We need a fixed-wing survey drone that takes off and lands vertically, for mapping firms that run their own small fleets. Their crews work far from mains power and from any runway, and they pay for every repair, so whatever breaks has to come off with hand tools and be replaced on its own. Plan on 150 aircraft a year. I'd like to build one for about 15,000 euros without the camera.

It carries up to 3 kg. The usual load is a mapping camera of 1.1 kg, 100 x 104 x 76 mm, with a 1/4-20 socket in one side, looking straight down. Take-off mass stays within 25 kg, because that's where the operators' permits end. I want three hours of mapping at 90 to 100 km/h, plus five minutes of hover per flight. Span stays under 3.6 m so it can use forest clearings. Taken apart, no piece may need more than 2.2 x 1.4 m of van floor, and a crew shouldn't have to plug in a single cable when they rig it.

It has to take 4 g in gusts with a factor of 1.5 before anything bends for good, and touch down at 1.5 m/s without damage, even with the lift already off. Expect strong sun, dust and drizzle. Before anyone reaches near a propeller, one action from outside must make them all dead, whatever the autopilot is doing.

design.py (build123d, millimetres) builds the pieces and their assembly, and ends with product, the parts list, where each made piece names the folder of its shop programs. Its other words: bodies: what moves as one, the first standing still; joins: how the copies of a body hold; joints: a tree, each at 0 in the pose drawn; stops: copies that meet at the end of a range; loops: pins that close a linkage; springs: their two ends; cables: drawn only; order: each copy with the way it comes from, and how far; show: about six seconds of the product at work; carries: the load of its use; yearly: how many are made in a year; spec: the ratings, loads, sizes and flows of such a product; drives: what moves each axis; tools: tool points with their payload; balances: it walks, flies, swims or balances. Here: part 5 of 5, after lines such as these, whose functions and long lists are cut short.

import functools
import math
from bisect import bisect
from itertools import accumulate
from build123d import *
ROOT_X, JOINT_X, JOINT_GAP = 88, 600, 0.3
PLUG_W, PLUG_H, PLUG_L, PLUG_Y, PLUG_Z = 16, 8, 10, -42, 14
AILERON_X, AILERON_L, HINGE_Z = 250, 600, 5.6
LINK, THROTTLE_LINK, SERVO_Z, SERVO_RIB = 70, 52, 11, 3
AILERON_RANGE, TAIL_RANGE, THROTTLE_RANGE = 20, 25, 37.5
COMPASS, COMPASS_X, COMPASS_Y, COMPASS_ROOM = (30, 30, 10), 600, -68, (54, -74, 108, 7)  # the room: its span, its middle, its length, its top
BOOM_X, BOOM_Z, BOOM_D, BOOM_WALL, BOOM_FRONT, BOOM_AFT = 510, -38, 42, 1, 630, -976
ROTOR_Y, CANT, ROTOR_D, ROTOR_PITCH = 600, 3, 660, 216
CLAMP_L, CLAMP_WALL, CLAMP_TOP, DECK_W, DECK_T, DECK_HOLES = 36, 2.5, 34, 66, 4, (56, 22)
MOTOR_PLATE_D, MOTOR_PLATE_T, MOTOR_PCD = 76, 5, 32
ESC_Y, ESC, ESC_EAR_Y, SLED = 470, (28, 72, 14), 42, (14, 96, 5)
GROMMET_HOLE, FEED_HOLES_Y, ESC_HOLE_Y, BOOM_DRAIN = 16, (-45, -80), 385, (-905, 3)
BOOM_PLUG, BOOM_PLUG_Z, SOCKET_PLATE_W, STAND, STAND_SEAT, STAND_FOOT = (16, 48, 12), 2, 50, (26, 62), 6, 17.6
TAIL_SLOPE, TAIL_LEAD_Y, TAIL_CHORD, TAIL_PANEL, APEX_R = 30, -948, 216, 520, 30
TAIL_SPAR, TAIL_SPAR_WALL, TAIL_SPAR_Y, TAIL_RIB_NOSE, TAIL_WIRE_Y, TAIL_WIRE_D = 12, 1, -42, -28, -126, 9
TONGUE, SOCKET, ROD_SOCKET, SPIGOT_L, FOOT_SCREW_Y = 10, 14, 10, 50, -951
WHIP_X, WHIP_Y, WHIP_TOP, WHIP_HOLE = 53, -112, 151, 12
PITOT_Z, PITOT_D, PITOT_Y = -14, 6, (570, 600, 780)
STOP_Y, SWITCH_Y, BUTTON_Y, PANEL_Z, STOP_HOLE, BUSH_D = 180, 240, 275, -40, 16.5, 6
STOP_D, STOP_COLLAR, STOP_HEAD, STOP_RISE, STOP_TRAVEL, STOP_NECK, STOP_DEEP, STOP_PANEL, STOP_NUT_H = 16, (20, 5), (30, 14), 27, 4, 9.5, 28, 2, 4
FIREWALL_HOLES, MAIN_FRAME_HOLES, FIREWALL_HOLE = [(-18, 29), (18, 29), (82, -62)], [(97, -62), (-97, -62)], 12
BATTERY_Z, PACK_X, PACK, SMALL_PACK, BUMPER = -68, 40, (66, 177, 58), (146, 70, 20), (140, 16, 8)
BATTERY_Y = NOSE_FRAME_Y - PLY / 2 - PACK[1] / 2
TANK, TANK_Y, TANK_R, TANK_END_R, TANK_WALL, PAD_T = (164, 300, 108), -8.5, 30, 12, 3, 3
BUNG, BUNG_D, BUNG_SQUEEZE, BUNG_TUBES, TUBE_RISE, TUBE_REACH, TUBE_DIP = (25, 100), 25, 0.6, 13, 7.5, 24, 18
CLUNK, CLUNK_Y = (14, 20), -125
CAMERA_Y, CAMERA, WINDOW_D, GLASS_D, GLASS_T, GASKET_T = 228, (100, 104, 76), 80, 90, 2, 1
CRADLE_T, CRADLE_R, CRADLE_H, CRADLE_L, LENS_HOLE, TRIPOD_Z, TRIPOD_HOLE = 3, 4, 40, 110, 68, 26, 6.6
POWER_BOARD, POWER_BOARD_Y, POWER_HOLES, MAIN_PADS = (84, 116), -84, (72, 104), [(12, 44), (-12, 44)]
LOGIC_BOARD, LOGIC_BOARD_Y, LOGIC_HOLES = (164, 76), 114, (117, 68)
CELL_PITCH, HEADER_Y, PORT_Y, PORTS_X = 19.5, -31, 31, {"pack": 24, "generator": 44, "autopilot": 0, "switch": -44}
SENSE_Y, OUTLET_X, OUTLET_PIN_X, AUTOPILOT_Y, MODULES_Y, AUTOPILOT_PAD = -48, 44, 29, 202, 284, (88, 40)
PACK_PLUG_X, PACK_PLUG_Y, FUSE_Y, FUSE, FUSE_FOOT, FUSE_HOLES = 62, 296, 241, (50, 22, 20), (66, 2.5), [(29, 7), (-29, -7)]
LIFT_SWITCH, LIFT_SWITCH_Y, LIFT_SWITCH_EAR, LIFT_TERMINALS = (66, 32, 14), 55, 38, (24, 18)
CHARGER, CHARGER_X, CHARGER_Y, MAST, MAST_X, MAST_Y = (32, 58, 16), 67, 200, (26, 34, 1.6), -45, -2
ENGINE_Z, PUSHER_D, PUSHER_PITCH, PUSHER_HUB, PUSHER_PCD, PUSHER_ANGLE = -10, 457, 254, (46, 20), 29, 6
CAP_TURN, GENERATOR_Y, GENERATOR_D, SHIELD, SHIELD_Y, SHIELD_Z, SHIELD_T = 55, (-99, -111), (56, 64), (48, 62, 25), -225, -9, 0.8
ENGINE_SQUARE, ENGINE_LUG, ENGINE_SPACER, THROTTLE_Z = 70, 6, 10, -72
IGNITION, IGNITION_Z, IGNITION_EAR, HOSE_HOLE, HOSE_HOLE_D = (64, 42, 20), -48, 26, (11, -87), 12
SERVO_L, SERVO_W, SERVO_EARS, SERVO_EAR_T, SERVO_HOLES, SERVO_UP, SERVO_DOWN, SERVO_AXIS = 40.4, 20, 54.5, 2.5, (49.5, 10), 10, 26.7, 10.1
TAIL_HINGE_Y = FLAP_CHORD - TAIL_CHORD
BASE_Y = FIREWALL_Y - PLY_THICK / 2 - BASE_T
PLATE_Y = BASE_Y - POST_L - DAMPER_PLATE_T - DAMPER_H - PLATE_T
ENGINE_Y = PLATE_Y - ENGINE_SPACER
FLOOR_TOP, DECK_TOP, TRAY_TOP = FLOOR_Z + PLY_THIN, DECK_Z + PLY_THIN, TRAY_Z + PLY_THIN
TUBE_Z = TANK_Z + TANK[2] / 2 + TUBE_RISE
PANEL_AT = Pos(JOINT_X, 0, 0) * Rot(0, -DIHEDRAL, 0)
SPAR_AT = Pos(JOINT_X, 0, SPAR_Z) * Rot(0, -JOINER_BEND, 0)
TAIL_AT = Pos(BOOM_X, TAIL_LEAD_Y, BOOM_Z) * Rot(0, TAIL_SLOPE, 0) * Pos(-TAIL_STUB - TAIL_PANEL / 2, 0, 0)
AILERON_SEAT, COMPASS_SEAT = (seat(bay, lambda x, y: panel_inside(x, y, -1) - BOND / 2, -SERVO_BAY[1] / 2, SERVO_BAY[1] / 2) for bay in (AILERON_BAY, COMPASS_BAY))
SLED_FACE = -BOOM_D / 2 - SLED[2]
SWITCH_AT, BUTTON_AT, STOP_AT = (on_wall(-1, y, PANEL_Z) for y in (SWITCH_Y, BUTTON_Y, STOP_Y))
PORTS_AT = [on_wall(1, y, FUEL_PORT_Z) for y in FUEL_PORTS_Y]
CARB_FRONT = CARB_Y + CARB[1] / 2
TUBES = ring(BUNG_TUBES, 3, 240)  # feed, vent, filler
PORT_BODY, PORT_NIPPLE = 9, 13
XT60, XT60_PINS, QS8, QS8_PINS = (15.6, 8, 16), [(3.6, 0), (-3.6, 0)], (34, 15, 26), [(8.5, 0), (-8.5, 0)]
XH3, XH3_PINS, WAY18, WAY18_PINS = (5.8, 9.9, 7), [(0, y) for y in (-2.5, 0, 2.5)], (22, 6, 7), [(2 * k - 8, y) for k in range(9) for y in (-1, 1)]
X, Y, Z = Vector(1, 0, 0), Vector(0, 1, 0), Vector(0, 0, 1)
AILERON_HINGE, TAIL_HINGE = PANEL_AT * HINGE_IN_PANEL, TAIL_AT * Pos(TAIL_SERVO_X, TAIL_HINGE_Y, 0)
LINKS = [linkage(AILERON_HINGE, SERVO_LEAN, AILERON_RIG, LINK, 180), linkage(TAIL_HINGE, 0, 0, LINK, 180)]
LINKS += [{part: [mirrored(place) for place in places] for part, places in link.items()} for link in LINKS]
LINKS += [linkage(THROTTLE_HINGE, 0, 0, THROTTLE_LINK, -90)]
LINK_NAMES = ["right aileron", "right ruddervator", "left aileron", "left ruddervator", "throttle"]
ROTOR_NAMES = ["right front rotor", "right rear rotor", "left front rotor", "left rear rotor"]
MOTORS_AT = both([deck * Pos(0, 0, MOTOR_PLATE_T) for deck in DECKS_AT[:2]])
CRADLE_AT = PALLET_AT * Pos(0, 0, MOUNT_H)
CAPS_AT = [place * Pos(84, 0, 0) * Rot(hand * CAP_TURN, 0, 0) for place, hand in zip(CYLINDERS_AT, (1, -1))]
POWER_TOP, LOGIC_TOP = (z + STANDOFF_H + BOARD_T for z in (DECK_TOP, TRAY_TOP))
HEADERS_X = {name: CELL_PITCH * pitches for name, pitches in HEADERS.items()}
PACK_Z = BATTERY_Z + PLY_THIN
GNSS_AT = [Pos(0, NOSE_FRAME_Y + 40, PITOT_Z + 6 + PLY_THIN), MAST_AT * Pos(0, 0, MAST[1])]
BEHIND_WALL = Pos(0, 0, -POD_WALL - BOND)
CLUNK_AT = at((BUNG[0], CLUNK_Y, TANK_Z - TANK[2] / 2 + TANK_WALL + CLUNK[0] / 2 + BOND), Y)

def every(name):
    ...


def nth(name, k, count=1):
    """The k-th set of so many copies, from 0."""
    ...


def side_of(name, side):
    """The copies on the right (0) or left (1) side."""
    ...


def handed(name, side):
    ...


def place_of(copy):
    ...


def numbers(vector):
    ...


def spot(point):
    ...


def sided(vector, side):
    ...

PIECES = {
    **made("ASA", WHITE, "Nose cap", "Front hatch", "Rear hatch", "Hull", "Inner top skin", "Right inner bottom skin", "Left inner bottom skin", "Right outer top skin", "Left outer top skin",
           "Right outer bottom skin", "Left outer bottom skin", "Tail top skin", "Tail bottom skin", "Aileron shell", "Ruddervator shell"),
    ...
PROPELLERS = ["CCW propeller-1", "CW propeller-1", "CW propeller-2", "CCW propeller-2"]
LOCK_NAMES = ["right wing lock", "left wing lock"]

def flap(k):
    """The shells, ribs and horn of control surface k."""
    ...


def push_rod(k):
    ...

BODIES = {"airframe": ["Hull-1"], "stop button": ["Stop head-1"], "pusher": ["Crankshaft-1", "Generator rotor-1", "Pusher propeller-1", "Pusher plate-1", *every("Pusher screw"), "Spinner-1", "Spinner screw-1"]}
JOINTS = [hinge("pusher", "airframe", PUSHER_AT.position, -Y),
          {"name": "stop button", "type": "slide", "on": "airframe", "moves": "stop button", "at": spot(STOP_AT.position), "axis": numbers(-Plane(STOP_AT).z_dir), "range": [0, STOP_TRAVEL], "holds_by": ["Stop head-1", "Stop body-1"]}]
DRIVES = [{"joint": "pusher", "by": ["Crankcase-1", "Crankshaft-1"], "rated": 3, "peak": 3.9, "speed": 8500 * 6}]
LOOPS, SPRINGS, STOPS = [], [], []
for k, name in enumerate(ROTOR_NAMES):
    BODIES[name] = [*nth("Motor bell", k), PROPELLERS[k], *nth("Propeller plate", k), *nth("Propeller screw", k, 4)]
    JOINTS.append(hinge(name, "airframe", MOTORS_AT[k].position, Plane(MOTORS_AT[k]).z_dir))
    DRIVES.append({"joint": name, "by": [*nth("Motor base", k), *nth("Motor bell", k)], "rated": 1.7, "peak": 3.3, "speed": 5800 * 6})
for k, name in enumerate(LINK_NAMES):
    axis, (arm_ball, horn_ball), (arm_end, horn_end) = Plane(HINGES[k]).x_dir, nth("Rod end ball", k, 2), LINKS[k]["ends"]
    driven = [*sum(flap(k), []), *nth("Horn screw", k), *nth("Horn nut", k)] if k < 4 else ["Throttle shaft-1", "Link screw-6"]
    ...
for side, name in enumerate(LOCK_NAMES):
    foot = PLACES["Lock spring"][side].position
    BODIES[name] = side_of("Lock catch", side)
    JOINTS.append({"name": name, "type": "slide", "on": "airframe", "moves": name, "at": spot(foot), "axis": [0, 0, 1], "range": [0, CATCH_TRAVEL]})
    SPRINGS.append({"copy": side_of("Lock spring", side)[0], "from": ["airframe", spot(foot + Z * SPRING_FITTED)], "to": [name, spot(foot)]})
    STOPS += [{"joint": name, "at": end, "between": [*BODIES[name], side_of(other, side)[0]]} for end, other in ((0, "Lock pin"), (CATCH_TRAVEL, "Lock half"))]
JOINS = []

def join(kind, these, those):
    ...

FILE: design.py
def pair(kind, these, those):
    JOINS.extend([a, b, kind] for a, b in zip(these, those, strict=True))


join("glue", ["Hull-1"], ["Firewall-1", "Main frame-1", "Tank frame-1", "Bay frame-1", "Nose frame-1", "Nose cap-1", "Pallet frame-1",
                          *every("Hard point"), *every("Keel"), *every("Hatch lug"), *every("Front hatch lug")])
join("glue", ["Nose cap-1"], ["Nose frame-1"])
join("glue", ["Floor-1"], ["Firewall-1", "Main frame-1", "Tank frame-1", "Bay frame-1", "Pallet frame-1", "Tank pad-1", *every("Keel"), *every("Hard point")])
pair("glue", every("Hard point"), ["Firewall-1", "Bay frame-1"])
join("glue", every("Leg knee"), ["Hard point-2", "Bay frame-1", "Battery tray-1"])
join("glue", ["Power deck-1"], ["Firewall-1", "Main frame-1"])
pair("glue", every("Tray ledge"), ["Main frame-1", "Tank frame-1", "Bay frame-1"])
pair("glue", every("Tank stop"), ["Firewall-1", "Tank frame-1"])
join("glue", ["Bay frame-1"], ["Battery tray-1"])
join("glue", ["Nose frame-1"], ["Battery tray-1", "Nose shelf-1"])
join("glue", ["Firewall-1"], ["Crown lug-1"])
join("glue", ["Avionics tray-1"], [*every("Pack socket"), *every("Tray rail")])
join("glue", ["Antenna mast-1"], ["Main spar-1"])
# These stick on with double-sided tape, and can be cut free
join("glue", ["Nose shelf-1"], ["Pitot probe-1", "GNSS antenna-1"])
join("glue", ["Avionics tray-1"], ["Autopilot pad-1", "Data radio-1", "RTK receiver-1", "Generator regulator-1"])
pair("glue", ["Window gasket-1", "Camera window-1", "Autopilot-1", "Radio whip-1", "GNSS antenna-2"], ["Payload pallet-1", "Window gasket-1", "Autopilot pad-1", "Power deck-1", "Antenna mast-1"])
pair("glue", ["Pallet gasket-1", "Hatch seal-1", "Whip boot-1", *every("Seat seal"), *every("Compass")], ["Hull-1", "Front hatch-1", "Rear hatch-1", *every("Inner top skin"), *every("Compass cover")])
LUG_COPIES = ["Hatch lug-2", "Hatch lug-4", "Front hatch lug-1", "Front hatch lug-2", "Hatch lug-1", "Hatch lug-3", "Crown lug-1"]
pair("press", [*every("Lug insert"), *every("Tail insert")], [*LUG_COPIES, *every("Tail foot")])  # knurled, and melted in
pair("press", every("Clamp pin"), every("Boom clamp"))
join("press", every("Base nut"), ["Firewall-1"])
pair("press", ["Tank bung-1"], ["Fuel tank-1"])
pair("rests", ["Fuel clunk-1"], ["Fuel tank-1"])
join("glue", ["Pack bumper-1"], ["Battery tray-1", "Bay frame-1"])
for spar in ("Main spar", "Rear spar"):
    join("glue", every(spar), every(f"{spar} block"))
# The straps close with hook and loop
join("tie", ["Tank strap-1"], ["Fuel tank-1", "Floor-1"])
join("tie", ["Stack strap-1"], ["Avionics pack-1", "Battery tray-1"])
join("solder", ["Power board-1"], [*every("Power socket")[:4], "Lead socket-13"])
join("solder", ["Regulator board-1"], [*every("Power socket")[4:], *every("Lead socket")[:12], "Autopilot socket-1"])
for kind in ("Lead", "Power", "Pack", "Autopilot"):
    pair("press", every(f"{kind} plug"), every(f"{kind} socket"))  # held by their sprung contacts, and parted by hand
for side in (0, 1):
    of = functools.partial(side_of, side=side)
    join("tie", of("Pack strap"), of("Lift pack"))
    centre_ribs = [*of("Pod rib"), *of("Wing core"), *of("Boom rib"), *of("Saddle core"), *of("End rib")]
    join("glue", centre_ribs, ["Main spar-1", "Rear spar-1", *of("Inner top skin"), *handed("inner bottom skin", side)])
    join("glue", [*of("Saddle plate"), *of("Socket plate")], of("Boom rib"))
    pair("glue", [*of("Saddle spacer"), *of("Boom socket"), *of("Heat shield"), *of("Boom plug")], [of("Saddle plate")[1], *of("Socket plate"), *of("Pod rib"), *of("Plug stand")])
    join("press", of("Lock dowel"), of("Lock half"))
    pair("glue", of("Inner top skin"), handed("inner bottom skin", side))
    pair("glue", of("Joint socket"), [*of("End rib"), *of("Boom bulkhead")])
    pair("glue", of("Joint plug"), [*of("Root rib"), *of("Tail foot")])
    skins, far_ribs = [*handed("outer top skin", side), *handed("outer bottom skin", side)], [*of("Aileron servo rib"), *handed("outer core", side), *of("Hinge rib"), *of("Tip rib")]
    join("glue", skins, [*of("Root rib"), *far_ribs, *of("Aileron spar")])
    join("glue", skins[1:], [skins[0], *nth("Cover tab", 2 * side, 2), *nth("Cover tab", 4 + side, 2)])
    pair("glue", of("Hinge hanger"), [*of("Aileron spar"), *of("Ruddervator spar")])
    join("glue", of("Joiner"), [*of("Root rib"), *handed("outer core", side), *of("Outer spar")])
    join("glue", of("Outer spar"), far_ribs)
    join("glue", of("Aileron rod"), [*of("Aileron servo rib"), *of("Hinge rib")])
    join("glue", handed("winglet", side), [*of("Tip rib"), *of("Winglet dowel")])
    join("glue", of("Winglet dowel"), of("Tip rib"))
    join("clamp", of("Boom clamp"), handed("boom", side))
    join("glue", [*of("Controller sled"), *of("Plug stand")], handed("boom", side))
    skins, ribs = [*of("Tail top skin"), *of("Tail bottom skin")], [*of("Tail core"), *of("Tail servo rib")]
    join("glue", skins, [*ribs, *of("Ruddervator spar")])
    join("glue", of("Tail spar"), ribs)
    join("glue", of("Tail bottom skin"), [*of("Tail top skin"), *nth("Cover tab", 2 * side + 1, 2)])
    join("glue", [*of("Tail foot"), "Tail apex-1"], [*skins, *of("Tail spar"), *of("Ruddervator rod")])
for k in range(4):
    shells, ribs, horn = flap(k)
    join("glue", shells, ribs)
    join("glue", shells[1:], [shells[0], *horn])

# ---------------------------------------------------------------- order of assembly


def put(these, way=Z, travel=60, **more):
    return [{"put": these, "from": numbers(Vector(way).normalized()), "travel": travel, **more}]


def each(these, way=Z, travel=60):
    return [step for copy in these for step in put([copy], way, travel)]


def by_path(these, *moves):
    return [{"put": these, "path": [numbers(move) for move in moves]}]


def fit(these, travel=30):
    """Screws, nuts, washers and plugs, each along its own axis."""
    ways = {}
    for copy in these:
        ways.setdefault(tuple(numbers(place_of(copy).z_dir)), []).append(copy)
    return [step for way, alike in ways.items() for step in put(alike, way, travel)]


def group(name, *steps):
    return [{"group": name, "steps": [step for part in steps for step in part]}]


def camera_mount(k):
    return put([*nth("Mount gel", k), *nth("Mount plate", k, 2)], -Z, 25)


def servo_on(rib, k):
    name = f"{LINK_NAMES[k]} servo"
    return group(name, put(rib), put([*nth("Servo case", k), *nth("Servo output", k)], Plane(LINKS[k]["case"][0]).z_dir, 40),
                 fit(nth("Servo washer", k, 4), 10), fit(nth("Servo screw", k, 4), 10), fit(nth("Servo arm", k), 10), fit(nth("Arm screw", k), 10))


def link(k):
    name, ends, balls = f"{LINK_NAMES[k]} link", nth("Rod end", k, 2), nth("Rod end ball", k, 2)
    screws = [*nth("Link screw", k), *(nth("Horn screw", k) or ["Link screw-6"])]
    axis = Plane(LINKS[k]["ends"][0]).z_dir
    return [*fit(nth("Horn", k)), *group(name, put(push_rod(k)), *(put([nut], -place_of(nut).z_dir, 15) for nut in nth("Jam nut", k, 2)), *(put([end, ball], place_of(end).z_dir, 15) for end, ball in zip(ends, balls))),
            *put([f"@{name}"], axis, 8), *fit(screws, 17), *fit(nth("Horn nut", k), 7)]


def control_surface(k):
    (top, bottom), ribs, _ = flap(k)
    up = place_of(top).z_dir
    return group(LINK_NAMES[k], put([bottom]), put(ribs, up, 20), put([top], up, 20))


def bottom_skin(skin, k, *more_tabs):
    return group(f"{LINK_NAMES[k]} skin", put(skin), fit([*nth("Cover tab", k, 2), *more_tabs], 10))


def servo_cover(cover, k, up):
    return [*put(cover, -up, 30), *fit(nth("Cover screw", k, 2), 8)]


def pod_frames():
    return [*group("engine mount", put(["Mount base-1"]), put(["Ignition box-1"], -Y), fit(every("Ignition screw")), put(every("Mount post"), -Y), fit(every("Post screw"))),
            *group("firewall", put(["Firewall-1"]), fit(every("Base nut")), put(["@engine mount"], -Y), fit(every("Base washer")), fit(every("Base bolt")), fit(["Tank stop-1"]), put(every("Firewall grommet"), Y, 12)),
            *group("power deck", put(["Power deck-1"]), put(nth("Standoff", 0, 4)), fit(nth("Standoff screw", 0, 4))),
            *group("battery tray", put(["Battery tray-1"]), put(every("Leg knee"), -Z, 20)),
            *group("pod frames", put(["Floor-1"]), put(["Tank frame-1"], -Y, 340), put(["Tank pad-1"]), fit(["Tank stop-2"]), put(["Main frame-1"], -Y, 210), put(["Frame grommet-1"], Y, 15), put(["Fuel tank-1"], -Y, 330),
                   [{"put": ["Tank strap-1"], "in_place": "tied"}], put(["@power deck"], -Y, 20), put(["@firewall"], -Y, 30), put(["Bay frame-1"], Y), put(every("Tray ledge")[:2], Y, 20), put(["Tray ledge-3"], -Y, 20),
                   put(["@battery tray"], Y), put(["Nose frame-1"], Y), put(["Nose shelf-1"], Y), put(["GNSS antenna-1"]))]


def pod():
    lugs = [step for lug_copy, insert in zip(LUG_COPIES, every("Lug insert")) for step in group(lug_copy.lower(), put([lug_copy]), fit([insert]))]
    inward = lambda copy, travel: put([copy], -place_of(copy).z_dir, travel)
    return [*put(["Hull-1"]), *put([*every("Hard point"), *every("Keel"), "Pallet frame-1"], Z, 150), *by_path(["Pitot probe-1"], -110 * Y, 60 * Z),
            *put(every("Leg bow"), -Z), *fit(every("Leg washer")), *fit(every("Leg screw")), *put([*every("Rubber foot"), *every("Foot washer")], -Z), *fit(every("Foot screw")),
            *inward("Filler valve-1", 30), *inward("Vent nipple-1", 30), *inward("Ignition switch-1", 18), *inward("Arming button-1", 12), *fit(every("Panel nut"), 25),
            *pod_frames(), *put(["@pod frames"], Z, 200), *put(["Nose cap-1"], Z, 80),
            *fit(["Stop body-1", "Stop head-1"]), *inward("Stop nut-1", 12), *inward("Stop contacts-1", 12),
            *lugs, *[step for copy in LUG_COPIES[:6] for step in put([f"@{copy.lower()}"], Z * 0.2 - place_of(copy).x_dir, 12)], *put(["@crown lug-1"], -Y, 20)]


def centre_wing():
    spars = [step for spar in ("Main spar", "Rear spar") for step in group(spar.lower(), put(every(spar)), fit(every(f"{spar} block"), 35))]
    parts, frame, skins = [], put(["@main spar"]), []
    for side, name in enumerate(LOCK_NAMES):
        of, out, socket = functools.partial(side_of, side=side), sided(X, side), f"boom socket {side + 1}"
        near, far = of("Lock half")
        parts += group(name, put(of("End rib")), put(of("Joint socket")[:1], -out), put([near], -out), put(of("Lock dowel"), -out), put(of("Lock catch"), -out), put(of("Lock spring"), -out), put([far], -out),
                       fit(of("Lock bolt")), fit(of("Lock nut")))
        parts += group(socket, put(of("Socket plate")), put(of("Boom socket"), -Z))
        frame += [*each([*of("Pod rib"), of("Boom rib")[0]], out, 530), *put(of("Saddle plate"), out, 150), *put([f"@{socket}"], out, 150), *put(of("Boom rib")[1:], out), *put(of("Saddle spacer"), -Z), *put([f"@{name}"], out)]
        skins += [*put([*of("Wing core"), *of("Saddle core")]), *put(handed("inner bottom skin", side), -Z), *put(of("Inner top skin"), Z), *put(of("Seat seal"), Z)]
    return [*spars, *parts, *group("centre wing", frame, put(["@rear spar"], X, 1220), skins), *put(["@centre wing"], Z, 100), *put(every("Wing shim"), Z, 20),
            *fit(every("Frame washer"), 10), *fit([*every("Main wing bolt"), *every("Rear wing bolt")], 52), *fit(every("Wing washer"), 14), *fit(every("Wing nut"), 12),
            *put(every("Heat shield"), -Y, 70)]


def boom(side):
    of, name, units, seats = functools.partial(side_of, side=side), f"{('right', 'left')[side]} boom", [], []
    for k in (2 * side, 2 * side + 1):
        up = Plane(MOTORS_AT[k]).z_dir
        units += group(f"motor {k + 1}", put(nth("Motor plate", k)), put([*nth("Motor base", k), *nth("Motor winding", k), *nth("Motor bearing", k, 2), *nth("Motor bell", k)], up), fit(nth("Motor screw", k, 4)))
        seats += [*put([f"@motor {k + 1}"], up), *fit(nth("Seat screw", k, 4))]
    front, rear, front_saddle, rear_saddle = of("Boom clamp")
    return [*units, *group(f"{name} bulkhead", put(of("Boom bulkhead")), put(of("Joint socket")[1:], Y)),
            *group(name, put(handed("boom", side)), each([front_saddle, front], Y, 620), each([rear_saddle, rear], -Y, 890), fit(of("Clamp pin")), fit(of("Clamp screw")), fit(of("Boom grommet")),
                   put(of("Plug stand")), put(of("Boom plug")), put(of("Controller sled"), -Z), fit(of("Motor controller")), fit(of("Controller screw")),
                   put([f"@{name} bulkhead"], -Y, 70), fit(of("Boom nose")), fit(of("Boom end screw")), seats),
            *put([f"@{name}"], -Z, 80), *fit([*of("Saddle screw"), *of("Rear saddle screw")])]


def tail():
    parts, whole = [], put(["Tail apex-1"])
    for side in (0, 1):
        of, k, hand = functools.partial(side_of, side=side), 2 * side + 1, ("right", "left")[side]
        down, up = sided(Plane(TAIL_AT).x_dir, side), sided(Plane(TAIL_AT).z_dir, side)
        parts += [*servo_on(of("Tail servo rib"), k), *control_surface(k), *bottom_skin(of("Tail bottom skin"), k), *group(f"{hand} tail foot", put(of("Tail foot")), fit(of("Tail insert")), put(of("Joint plug")[1:], Y)),
                  *group(f"{hand} tail panel", put(of("Tail spar")), put([f"@{LINK_NAMES[k]} servo"], down, 340), put(of("Tail grommet"), down, 10), put(of("Ruddervator spar"), -Y), put(of("Hinge hanger")[1:], -Y),
                         fit(of("Tail core")), put([f"@{LINK_NAMES[k]} skin"], -up), put(of("Tail top skin"), up), servo_cover(handed("tail servo cover", side), k, up))]
        whole += [*put([f"@{hand} tail panel"], down), *put([f"@{LINK_NAMES[k]}"], -Y), *put(of("Ruddervator rod"), down, 560), *put([f"@{hand} tail foot"], down), *link(k)]
    return [*parts, *group("tail", whole), *put(["@tail"], -Y, 70), *fit(every("Tail screw"))]


def outer_wing(side):
    of, k, hand = functools.partial(side_of, side=side), 2 * side, ("right", "left")[side]
    out, along, span, up = (sided(way, side) for way in (X, Plane(SPAR_AT).x_dir, Plane(PANEL_AT).x_dir, Plane(PANEL_AT).z_dir))
    aft = -sided(Plane(AILERON_HINGE).y_dir, side)
    return [*servo_on(of("Aileron servo rib"), k), *control_surface(k), *bottom_skin(handed("outer bottom skin", side), k, *nth("Cover tab", 4 + side, 2)), *group(f"{hand} compass", put(of("Compass cover")), fit(of("Compass"))),
            *group(f"{hand} root rib", put(of("Root rib")), put(of("Lock pin"), -out), fit(of("Pin washer")), fit(of("Pin nut")), put(of("Joint plug")[:1], out)),
            *group(f"{hand} outer wing", put(of("Joiner")), put([f"@{hand} root rib"], along, 230), put(of("Outer spar"), along, 150), put([f"@{LINK_NAMES[k]} servo"], along, 780),
                   put(of("Hinge rib"), along, 140), put(of("Aileron spar"), -up), put(of("Hinge hanger")[:1], aft), put([f"@{LINK_NAMES[k]}"], aft),
                   put(of("Aileron rod"), sided(Plane(AILERON_HINGE).x_dir, side), 620), put(of("Tip rib"), along), put(handed("outer core", side), up), put(of("Winglet dowel"), span),
                   put([f"@{LINK_NAMES[k]} skin"], -up), put(handed("outer top skin", side), up), put(handed("winglet", side), span), servo_cover(of("Aileron servo cover"), k, up), link(k),
                   servo_cover([f"@{hand} compass"], 4 + side, up)),
            *put([f"@{hand} outer wing"], out, 220, aside={of("Lock catch")[0]: [0, 0, 1.5]})]


def engine():
    return [*servo_on(["Engine plate-1"], 4), *group("engine plate", put(["@throttle servo"]), fit(every("Damper rubber"), 12), fit(every("Damper sleeve"), 25), put(["Hose grommet-1"], -Y, 10)),
            *fit(nth("Damper plate", 0, 4)), *put(["@engine plate"], -Y), *fit(nth("Damper plate", 1, 4)), *fit(every("Damper bolt"), 40), *fit(every("Engine spacer")),
            *put(["Crankcase-1", *every("Cylinder"), *every("Plug cap"), "Crankshaft-1", "Throttle shaft-1", "Generator stator-1", "Generator rotor-1"], -Y),
            *fit(every("Engine bolt"), 35), *fit(every("Engine nut"), 10.5), *link(4), *put(every("Muffler"), -Z), *fit(every("Muffler screw"), 120)]


def payload():
    return [*group("camera", put(["Camera cradle-1"]), *map(camera_mount, range(4)), fit(every("Cradle screw")), put(["Camera-1"]), fit(["Tripod screw-1"])),
            *group("payload", put(["Payload pallet-1"]), each(["Window gasket-1", "Camera window-1"]), put(["@camera"]), fit(nth("Pallet washer", 1, 4)), fit(every("Mount screw"))),
            *put(["Pallet gasket-1"], -Z, 20), *put(["@payload"], -Z, 120), *fit(nth("Pallet washer", 0, 4)), *fit(every("Pallet screw"))]


def clunk():
    """It goes down through the bung's hole on its hose, and lies down at the tank's aft end."""
    diameter, length = CLUNK
    heel = CLUNK_AT.position - Vector(0, length / 2, diameter / 2)
    return [{**by_path(["Fuel clunk-1"], 5 * Z, (BUNG[1] - heel.Y + diameter / 2) * Y, 150 * Z)[0], "turn": {"at": spot(heel), "axis": [1, 0, 0], "angle": 90}}]


def equipment():
    return [*clunk(), *put(["Tank bung-1"], Z, 120),
            *group("power board", put(["Power board-1"]), put([*every("Power socket")[:4], "Lead socket-13"])), *put(["@power board"]), *fit(nth("Board screw", 0, 4)),
            *fit([*every("Power plug")[:4], "Lead plug-13"], 10), *put(["Radio whip-1"]),
            *group("regulator board", put(["Regulator board-1"]), put([*every("Power socket")[4:], *every("Lead socket")[:12], "Autopilot socket-1"])),
            *group("avionics", put(["Avionics tray-1"]), put(every("Tray rail"), -Z), put(nth("Standoff", 1, 4)), fit(nth("Standoff screw", 1, 4)), put(["@regulator board"]), fit(nth("Board screw", 1, 4)),
                   put(["Autopilot pad-1", "Data radio-1", "RTK receiver-1", "Generator regulator-1", *every("Pack socket"), "Lift fuse-1", "Lift switch-1"]), put(["Autopilot-1"]), fit(every("Fuse screw")), fit(every("Fuse nut"))),
            *put(["@avionics"], Z, 80), *fit(every("Tray screw")), *fit([*every("Power plug")[4:], *every("Lead plug")[:12], "Autopilot plug-1"]), *each(["Antenna mast-1", "GNSS antenna-2"]),
            *each(["Pack bumper-1", *every("Lift pack"), "Avionics pack-1"], Z, 140), {"put": [*every("Pack strap"), "Stack strap-1"], "in_place": "tied"}, *fit(every("Pack plug"), 14)]


def propellers():
    return [*fit(PROPELLERS), *fit(every("Propeller plate")), *fit(every("Propeller screw")),
            *fit(["Pusher propeller-1"], 40), *fit(["Pusher plate-1"]), *fit(every("Pusher screw"), 35), *fit(["Spinner-1"]), *fit(["Spinner screw-1"], 45)]


ORDER = [*pod(), *centre_wing(), *engine(), *boom(0), *boom(1), *tail(), *outer_wing(0), *outer_wing(1), *equipment(), *payload(), *propellers(),
         *group("rear hatch", put(["Rear hatch-1"]), put(["Whip boot-1"])), *group("front hatch", put(["Front hatch-1"]), put(["Hatch seal-1"])),
         *put(["@rear hatch"], Z, 160), *put(["@front hatch"], Z, 120), *fit(every("Hatch washer")), *fit(every("Hatch screw"))]

# ---------------------------------------------------------------- cables and hoses
# Lift rail: two 6S packs in series, 44.4 V and 50.4 V when full, 81 A in hover and 240 A for seconds; anti-spark plugs, a 150 A fuse between the packs,
#   8 AWG to the screw terminals of the lift switch, and on to the power board and its shunt. Its suppressor starts at 57 V, and holds a surge of 15 A under the 80 V of the controllers.
#   Each lift motor: XT60 outlet, a 12 AWG pair (20 A, 60 A peak) and a signal lead to its 80 A controller, by way of the boom's plug; three phase leads to the motor.
#   No encoder and no brake: the controller reads the back EMF and brakes electrically.
# Avionics rail: 14.4 to 16.4 V, 45 W steady and 10 A peak. The engine's 150 W generator feeds it through its regulator and keeps the 4S pack full;
#   without the engine the pack lasts 2 h. Each has a 15 A fuse on the regulator board, and the autopilot reads the rail's voltage.
#   7 V, 3 A, six times: one converter for each servo (0.5 A under air load, 2.6 A at stall, on a three-wire lead) and one for the ignition (1 A).
#     Each limits its own current, so that a stalled servo or a chafed lead takes nothing else with it.
#   5 V, 3 A, from either of two converters: the autopilot, and through its ports the radio, RTK receiver with two antennas, pitot, camera, arming button and both compasses.
#     These lie in the outer wings, 0.7 m from the nearest lift lead.
#   The ignition's rev-counter output tells the autopilot the engine's speed; if the engine stops, it starts the lift rotors.
# Stop: the red button on the left wall latches, and cuts lift motors and engine without the autopilot. One contact opens the lift switch's enable loop;
#   the other lies in series with the ignition switch and with the autopilot's ignition cut. It stays pressed while hatches, packs or propellers are handled.
#   The arming button only asks the autopilot to start the rotors.
# A lead of several cores is drawn as one cable, without its ties and without the in-line plugs at servos and controllers
# The fuel hoses are FKM, with a spring clip at each end that isn't drawn


def lead(diameter, colour, *points):
    """A cable along straight runs, with bends of 3.4 diameters' radius between them."""
    points = [Vector(p) for p in points]
    ways = [(b - a).normalized() for a, b in zip(points, points[1:])]
    through = [(points[0], ways[0])]
    for corner, before, after in zip(points[1:], ways, ways[1:]):
        half = math.radians(before.get_angle(after)) / 2
        radius = 3.4 * diameter
        reach = max(radius * math.tan(half), 3)
        through.append((corner - before * reach, before))
        if half > 0.4:
            through.append((corner + (after - before).normalized() * (radius / math.cos(half) - radius), (before + after).normalized()))
        through.append((corner + after * reach, after))
    through.append((points[-1], ways[-1]))
    return {"d": diameter, "finish": f"{colour} rubber", "through": [["airframe", spot(point), numbers(way)] for point, way in through]}


def from_header(name, z):
    return [(HEADERS_X[name], LOGIC_BOARD_Y + HEADER_Y, height) for height in (LOGIC_TOP + 2 * XH3[2], z)]


def to_autopilot(x, y, z):
    return [(x, AUTOPILOT_Y + y, height) for height in (z, TRAY_TOP + PAD_T + 13)]


def wing_leads(side):
    """One side's leads, laid on the right: (diameter, colour, points). The keyed outlets of the left side have their plus aft."""
    outlet, socket_x, plug_z, case_z = POWER_TOP + XT60[1] / 2, BOOM_X - BOOM_PLUG[0] / 2, BOOM_PLUG_Z - BOOM_PLUG[2], BOOM_Z + SLED_FACE - 8
    front, rear = FEED_HOLES_Y
    lane = lambda x, y, z: [(x, 10, 48), (x, y, 48), (x, y, z)]
    in_boom = lambda *points: [(BOOM_X + x, y, z) for x, y, z in points]
    leads = []
    for end, y, header, x, signal_y, pin_x in ((1, front, "LIFT_FR", 68, front, 0), (-1, rear, "LIFT_RR", 64, rear + 1.5, 1.5)):
        inlet, exit_, hole = end * (ESC_Y - ESC[1] / 2), end * (ESC_Y + ESC[1] / 2), end * ESC_HOLE_Y
        for pole, colour in zip((-1, 1) if side else (1, -1), ("red", "black")):
            o, down = 2.4 * pole, y + 1.4 * end
            leads.append((4.5, colour, [(OUTLET_X + XT60[2], y + 3.6 * pole, outlet), (socket_x, y + 3.6 * pole, outlet)]))
            leads.append((4.5, colour, in_boom((o, down, plug_z), (o, down, BOOM_Z), (o, hole + end, BOOM_Z), (o, hole + end, case_z), (2 * o, inlet, case_z))))
        leads.append((2.5, "white", [*from_header(header, 48), *lane(x, signal_y, 19), (socket_x, signal_y, 19)]))
        down, out = y - 3.2 * end, hole - 3.5 * end
        leads.append((2.5, "white", in_boom((pin_x, down, plug_z), (pin_x, down, BOOM_Z - 9), (0, out, BOOM_Z - 9), (0, out, case_z - 4), (0, inlet, case_z - 4))))
        for x, colour in ((-3.8, "red"), (0, "yellow"), (3.8, "blue")):
            foot, wrap = BOOM_Z + CLAMP_TOP + MOTOR_PLATE_T + 2.6, exit_ + end * (19 + x)
            leads.append((3.6, colour, in_boom((x, exit_, case_z), (x, wrap, case_z), (-28.5, wrap, case_z), (-28.5, wrap, foot), (-x, wrap, foot), (2 - x, end * (ROTOR_Y - 32.5), foot))))
    plug_y = BOOM_AFT + SPIGOT_L
    leads.append((2.5, "orange", [*from_header("TAIL_R", 48), *lane(72, rear - 1.5, 19), (socket_x, rear - 1.5, 19)]))
    leads.append((2.5, "orange", in_boom((-1.5, rear + 3.2, plug_z), (-1.5, rear + 3.2, BOOM_Z - 9), (-10, -160, BOOM_Z - 9), (-10, -700, BOOM_Z - 9), (0, plug_y + 60, BOOM_Z), (0, plug_y + PLUG_L, BOOM_Z))))
    to_servo = lambda hinge_at, z, aft: [(hinge_at * Pos(4 - SERVO_DOWN, y, z)).position for y in (aft, LINK - SERVO_AXIS)]
    leads.append((2.5, "orange", [(BOOM_X, plug_y - PLUG_L, BOOM_Z), (BOOM_X, TAIL_LEAD_Y + TAIL_WIRE_Y, BOOM_Z), *to_servo(TAIL_HINGE, 0, TAIL_WIRE_Y - TAIL_HINGE_Y)]))
    in_panel = lambda *points: [(PANEL_AT * Pos(*point)).position for point in points]
    aileron = [*in_panel((60, PLUG_Y - 2, PLUG_Z), (204, PLUG_Y - 2, PLUG_Z), (204, -135, PLUG_Z - 2)), *to_servo(AILERON_HINGE, SERVO_Z - HINGE_Z, 30)]
    compass = [*in_panel((60, PLUG_Y + 2, PLUG_Z), (COMPASS_X - 60, PLUG_Y + 2, PLUG_Z), (COMPASS_X - 40, PLUG_Y + 2, 2), (COMPASS_X + 23.5, PLUG_Y + 2, 2), (COMPASS_X + 23.5, COMPASS_Y - 28, 2), (COMPASS_X, COMPASS_Y - 28, 2)),
               (PANEL_AT * COMPASS_SEAT * Pos(0, -COMPASS[1] / 2, 8)).position]  # with a loop, which lets the cover down
    for colour, start, x, y, pin_y, onward in (("orange", from_header("AILERON_R", 48), 76, -34.5, PLUG_Y - 2, aileron), ("grey", [*to_autopilot(38, -12, 48)[::-1], (80, 150, 48)], 80, -31.5, PLUG_Y + 2, compass)):
        leads.append((2.5, colour, [*start, *lane(x, y, PLUG_Z), (BOOM_X + 20, y, PLUG_Z), (JOINT_X - 30, pin_y, PLUG_Z), (JOINT_X - PLUG_L, pin_y, PLUG_Z)]))
        leads.append((2.5, colour, [(JOINT_X + JOINT_GAP + PLUG_L, pin_y, PLUG_Z), *onward]))
    return leads

def pod_leads():
    leads, plug_z, pack_top, switch_top = [], TRAY_TOP + QS8[1] / 2, PACK_Z + PACK[2], TRAY_TOP + LIFT_SWITCH[2]
    socket_y, port_y, top = PACK_PLUG_Y - QS8[2], LOGIC_BOARD_Y + PORT_Y, LOGIC_TOP + 2 * XH3[2]
    for hand, (pad_x, pad_y), colours in zip((1, -1), MAIN_PADS, (("red", "black"), ("black", "red"))):
        outer, inner = (hand * (PACK_PLUG_X + pin_x) for pin_x, _ in QS8_PINS)
        for x, colour in zip((outer, inner), colours):
            leads.append((6.5, colour, [(x - 2 * hand, 358, pack_top + 1), (x, 338, plug_z), (x, PACK_PLUG_Y + QS8[2], plug_z)]))
        x, y, (inlet, outlet) = hand * LIFT_TERMINALS[0] / 2, POWER_BOARD_Y + pad_y, (LIFT_SWITCH_Y + way * LIFT_TERMINALS[1] / 2 for way in (1, -1))
        leads.append((6.5, colours[0], [(outer, socket_y, plug_z), (outer, 245, plug_z), (hand * 58, 225, 72), (hand * 3.5, 200, 88), (hand * 3.5, 110, 88), (x, inlet, 88), (x, inlet, switch_top)]))
        leads.append((6.5, colours[0], [(x, outlet, switch_top), (x, outlet, 56), (pad_x, y, 56), (pad_x, y, POWER_TOP)]))
        leads.append((6.5, colours[1], [(inner, socket_y, plug_z), (inner, FUSE_Y, plug_z), (hand * FUSE[0] / 2, FUSE_Y, plug_z)]))
    charger_top, inlet_top = TRAY_TOP + CHARGER[2], LOGIC_TOP + 2 * XT60[2]
    for pin_x, colour in ((3.6, "red"), (-3.6, "black")):
        x = PORTS_X["pack"] + pin_x
        leads.append((3, colour, [(x - 16, BATTERY_Y - SMALL_PACK[1] / 2, pack_top + 10), (x - 16, 375, pack_top + 10), (x, 300, 66), (x, port_y, 66), (x, port_y, inlet_top)]))
        x, start = PORTS_X["generator"] + pin_x, (CHARGER_X - 6 + pin_x, CHARGER_Y - 12)
        leads.append((3, colour, [(*start, charger_top), (*start, 66), (x, port_y, 66), (x, port_y, inlet_top)]))
    module_top, inside = TRAY_TOP + 13, lambda place, depth, x=0, y=0: (place * Pos(x, y, -depth)).position
    camera_top, contact = CRADLE_AT.position.Z + CRADLE_T + CAMERA[2], STOP_DEEP + 6
    leads += [
        (4.5, "grey", [(0, port_y, top), (0, port_y, 54), *to_autopilot(26, -12, 54)]),
        (2.5, "grey", [(26, MODULES_Y - 18, module_top), (26, MODULES_Y - 18, 34), *to_autopilot(26, 12, 34)]),
        (2.5, "grey", [(-26, MODULES_Y - 18, module_top), (-26, MODULES_Y - 18, 34), *to_autopilot(-26, 12, 34)]),
        (2.5, "black", [(WHIP_X, WHIP_Y + 8, 24), (WHIP_X, -85, 24), (WHIP_X, -30, 54), (34, 120, 54), (34, 235, 56), (10, 265, 56), (10, MODULES_Y + 15, 56), (10, MODULES_Y + 15, module_top)]),
        (2.5, "black", [GNSS_AT[0].position + Vector(0, -25, 5), (0, 530, 0), (0, 523, 14), (-4, 505, 42), (-10, MODULES_Y + 18, 42), (-10, MODULES_Y + 18, module_top)]),
        (2.5, "black", [GNSS_AT[1].position + Vector(0, 25, 5), (MAST_X, 60, 67), (-48, 200, 58), (-48, 270, 58), (-34, MODULES_Y + 18, 36), (-34, MODULES_Y + 18, module_top)]),
        (2.5, "grey", [(0, PITOT_Y[0], PITOT_Z), (0, 550, PITOT_Z), (-58, 550, PITOT_Z), (-58, 548, 18), (-26, 538, 18), (-26, 510, 18), (-46, 400, 44), (-46, 290, 40), *to_autopilot(-38, 12, 44)]),
        (2.5, "grey", [(-20, 265, camera_top), (-20, 265, -12), (35, 265, -12), (35, 205, -12), (-45, 205, -12), (-62, 205, -24), (-94, 205, -24), (-94, 205, 34), *to_autopilot(-38, 0, 34)]),  # with a loop, which lets the pallet down
        (2.5, "red", [inside(SWITCH_AT, 15.6, 2.4), inside(SWITCH_AT, 27, 2.4), (-92, SWITCH_Y - 5, 24), (-82, 205, 26), (-84, 170, 41), (PORTS_X["switch"], port_y, 41), (PORTS_X["switch"], port_y, top)]),
        (2.5, "red", [inside(SWITCH_AT, 15.6, -2.4), inside(SWITCH_AT, 50, -2.4), inside(STOP_AT, 50, -4.4, -6.6), inside(STOP_AT, contact, -4.4, -6.6)]),
        (2.5, "red", [inside(STOP_AT, contact, 4.4, 6.6), inside(STOP_AT, 44, 4.4, 6.6), (-74, 160, -21), (-96, 160, -21), (-96, 160, 34), (-76, 130, 36), (-76, 66, 36), (-54, 66, 10), (-LIFT_SWITCH[0] / 2, 66, 10)]),
        (2.5, "grey", [inside(BUTTON_AT, 15.6), inside(BUTTON_AT, 27), (-90, BUTTON_Y - 10, 44), (-80, 215, 46), *to_autopilot(-26, 0, 52)]),
        (2.5, "grey", [*from_header("SENSE", 42), (0, POWER_BOARD_Y + SENSE_Y, 42), (0, POWER_BOARD_Y + SENSE_Y, POWER_TOP + 2 * XH3[2])]),
    ]
    (left_x, high), (right_x, _), (hose_x, hose_z) = FIREWALL_HOLES
    gap_y, servo_y, servo_z, box_top = BASE_Y - IGNITION[2] - 5, PLATE_Y + SERVO_DOWN - 4, THROTTLE_Z - THROTTLE_LINK, IGNITION_Z + IGNITION[1] / 2
    leads += [
        (2.5, "orange", [*from_header("THROTTLE", 42), (24, -60, 42), (left_x + 1.6, -145, high), (left_x + 1.6, gap_y, high), (-26, gap_y, -85), (-26, servo_y, servo_z), (-SERVO_AXIS, servo_y, servo_z)]),
        (2.5, "red", [*from_header("IGNITION", 42), (-22, -60, 42), (left_x - 1.6, -145, high), (left_x - 1.6, BASE_Y - 12, high), (left_x - 1.6, BASE_Y - 12, box_top)]),
        (2.5, "white", [(left_x, BASE_Y - 6, box_top), (left_x, BASE_Y - 6, high - 2.7), (left_x, -145, high - 2.7), (left_x, -60, 39), (left_x, 20, 41), (left_x, 70, 58), *to_autopilot(-26, -12, 58)]),
        (2.5, "grey", [(0, ENGINE_Y - 92, ENGINE_Z + 20.8), (0, ENGINE_Y - 92, 39), (9, BASE_Y - 17, 39), (9, BASE_Y - 17, box_top)]),
        (4, "black", [(12, ENGINE_Y + GENERATOR_Y[0], ENGINE_Z + 22), (16, ENGINE_Y - 80, 39), (right_x, PLATE_Y + 8, 39), (right_x, BASE_Y - 10, high), (right_x, -145, high), (40, -70, 60), (68, 60, 60),
                      (CHARGER_X + 9, CHARGER_Y - 20, 60), (CHARGER_X + 9, CHARGER_Y - 20, charger_top)]),
        *((5, "black", [(hand * IGNITION[0] / 2, BASE_Y - 14, IGNITION_Z), (hand * 96, BASE_Y - 14, IGNITION_Z), inside(cap, 60, 12), inside(cap, 18, 12)]) for hand, cap in zip((1, -1), CAPS_AT)),
    ]
    # Fuel hoses, 3 mm bore; all lie below tray and deck
    mouth_x, (feed, vent, filler), (frame_x, frame_z) = BUNG[0] + TUBE_REACH, (BUNG[1] + y for _, y in TUBES), MAIN_FRAME_HOLES[0]
    from_bung = lambda y: [(mouth_x, y, TUBE_Z), (mouth_x + 19, y, TUBE_Z)]
    leads.append((5, "yellow", [*from_bung(feed), (frame_x, 78, -34), (frame_x, 50, frame_z), (frame_x, 0, frame_z), (90, -40, frame_z), (90, -135, hose_z), (hose_x, -162, hose_z), (hose_x, BASE_Y - 18, hose_z),
                                (62, BASE_Y - 18, -98), (HOSE_HOLE[0], BASE_Y - 18, HOSE_HOLE[1]), (HOSE_HOLE[0], ENGINE_Y + CARB_FRONT + 8, HOSE_HOLE[1])]))
    for y, port in zip((filler, vent), PORTS_AT):
        leads.append((5, "yellow", [*from_bung(y), *(inside(port * BEHIND_WALL, PORT_BODY / 2 + 1, 0, rise) for rise in (PORT_NIPPLE + 16, PORT_NIPPLE))]))
    dip_x, nipple = BUNG[0] + TUBES[0][0], (CLUNK_AT * Pos(0, 0, CLUNK[1] / 2 + 7)).position
    leads.append((5, "yellow", [(dip_x, feed, TUBE_Z - TUBE_RISE - TUBE_DIP), (dip_x, feed, -75), nipple + 50 * Y, nipple]))
    return leads


CABLES = [*(lead(d, colour, *(sided(p, side) for p in points)) for side in (0, 1) for d, colour, points in wing_leads(side)),
          *(lead(d, colour, *points) for d, colour, points in pod_leads())]


def tube_mouth(k):
    return spot((BUNG[0] + TUBE_REACH - 2, BUNG[1] + TUBES[k][1], TUBE_Z))


def rotors(turns):
    return {name: 360 * turns * hand for name, hand in zip(ROTOR_NAMES, (1, -1, -1, 1))}


def surfaces(roll, pitch, yaw):
    return {"right aileron": -roll * AILERON_RANGE, "left aileron": roll * AILERON_RANGE, "right ruddervator": (pitch + yaw) * TAIL_RANGE, "left ruddervator": (pitch - yaw) * TAIL_RANGE}


product = {
    "name": "Petrol-electric VTOL survey aircraft",
    "yearly": 150,
    "pieces": PIECES,
    "bodies": BODIES,
    "joins": JOINS,
    "joints": JOINTS,
    "loops": LOOPS,
    "stops": STOPS,
    "springs": SPRINGS,
    "drives": DRIVES,
    "tools": [{"on": "Camera cradle-1", "at": spot(CRADLE_AT.position), "payload_kg": 3}],  # payload and petrol share what the dry mass leaves of 25 kg
    "balances": True,
    "order": ORDER,
    "cables": CABLES,
    "show": [
        {"move": {**rotors(4), "pusher": 720, "throttle": -THROTTLE_RANGE}, "seconds": 1.5, "steady": True},
        {"move": {**rotors(6), "pusher": 1800, "throttle": THROTTLE_RANGE, **surfaces(0, -1, 0)}, "seconds": 1.2, "steady": True},
        {"move": {"pusher": 2880, "throttle": 10, **surfaces(1, 0, 1)}, "seconds": 1, "steady": True},
        {"move": {"pusher": 4320, **surfaces(-1, 0, -1)}, "seconds": 1.3, "steady": True},
        {"move": {"pusher": 5400, "throttle": 0, **surfaces(0, 0, 0)}, "seconds": 1, "steady": True}],
    "carries": [{"on": ["Camera cradle-1"], "newtons": 120}],  # the payload at 4 g
    "spec": {"size": [3200, None, None], "grams": 21700,
             "loads": [{"on": "Engine plate-1", "newtons": 100, "way": [0, 1, 0]}, *({"on": plate, "newtons": 115, "way": [0, 0, 1]} for plate in every("Motor plate"))],  # full thrust
             "flows": [{"of": "petrol", "bar": 0.1, "in": tube_mouth(k), "out": tube_mouth(0), "bore": 2.5} for k in (1, 2)]},
}
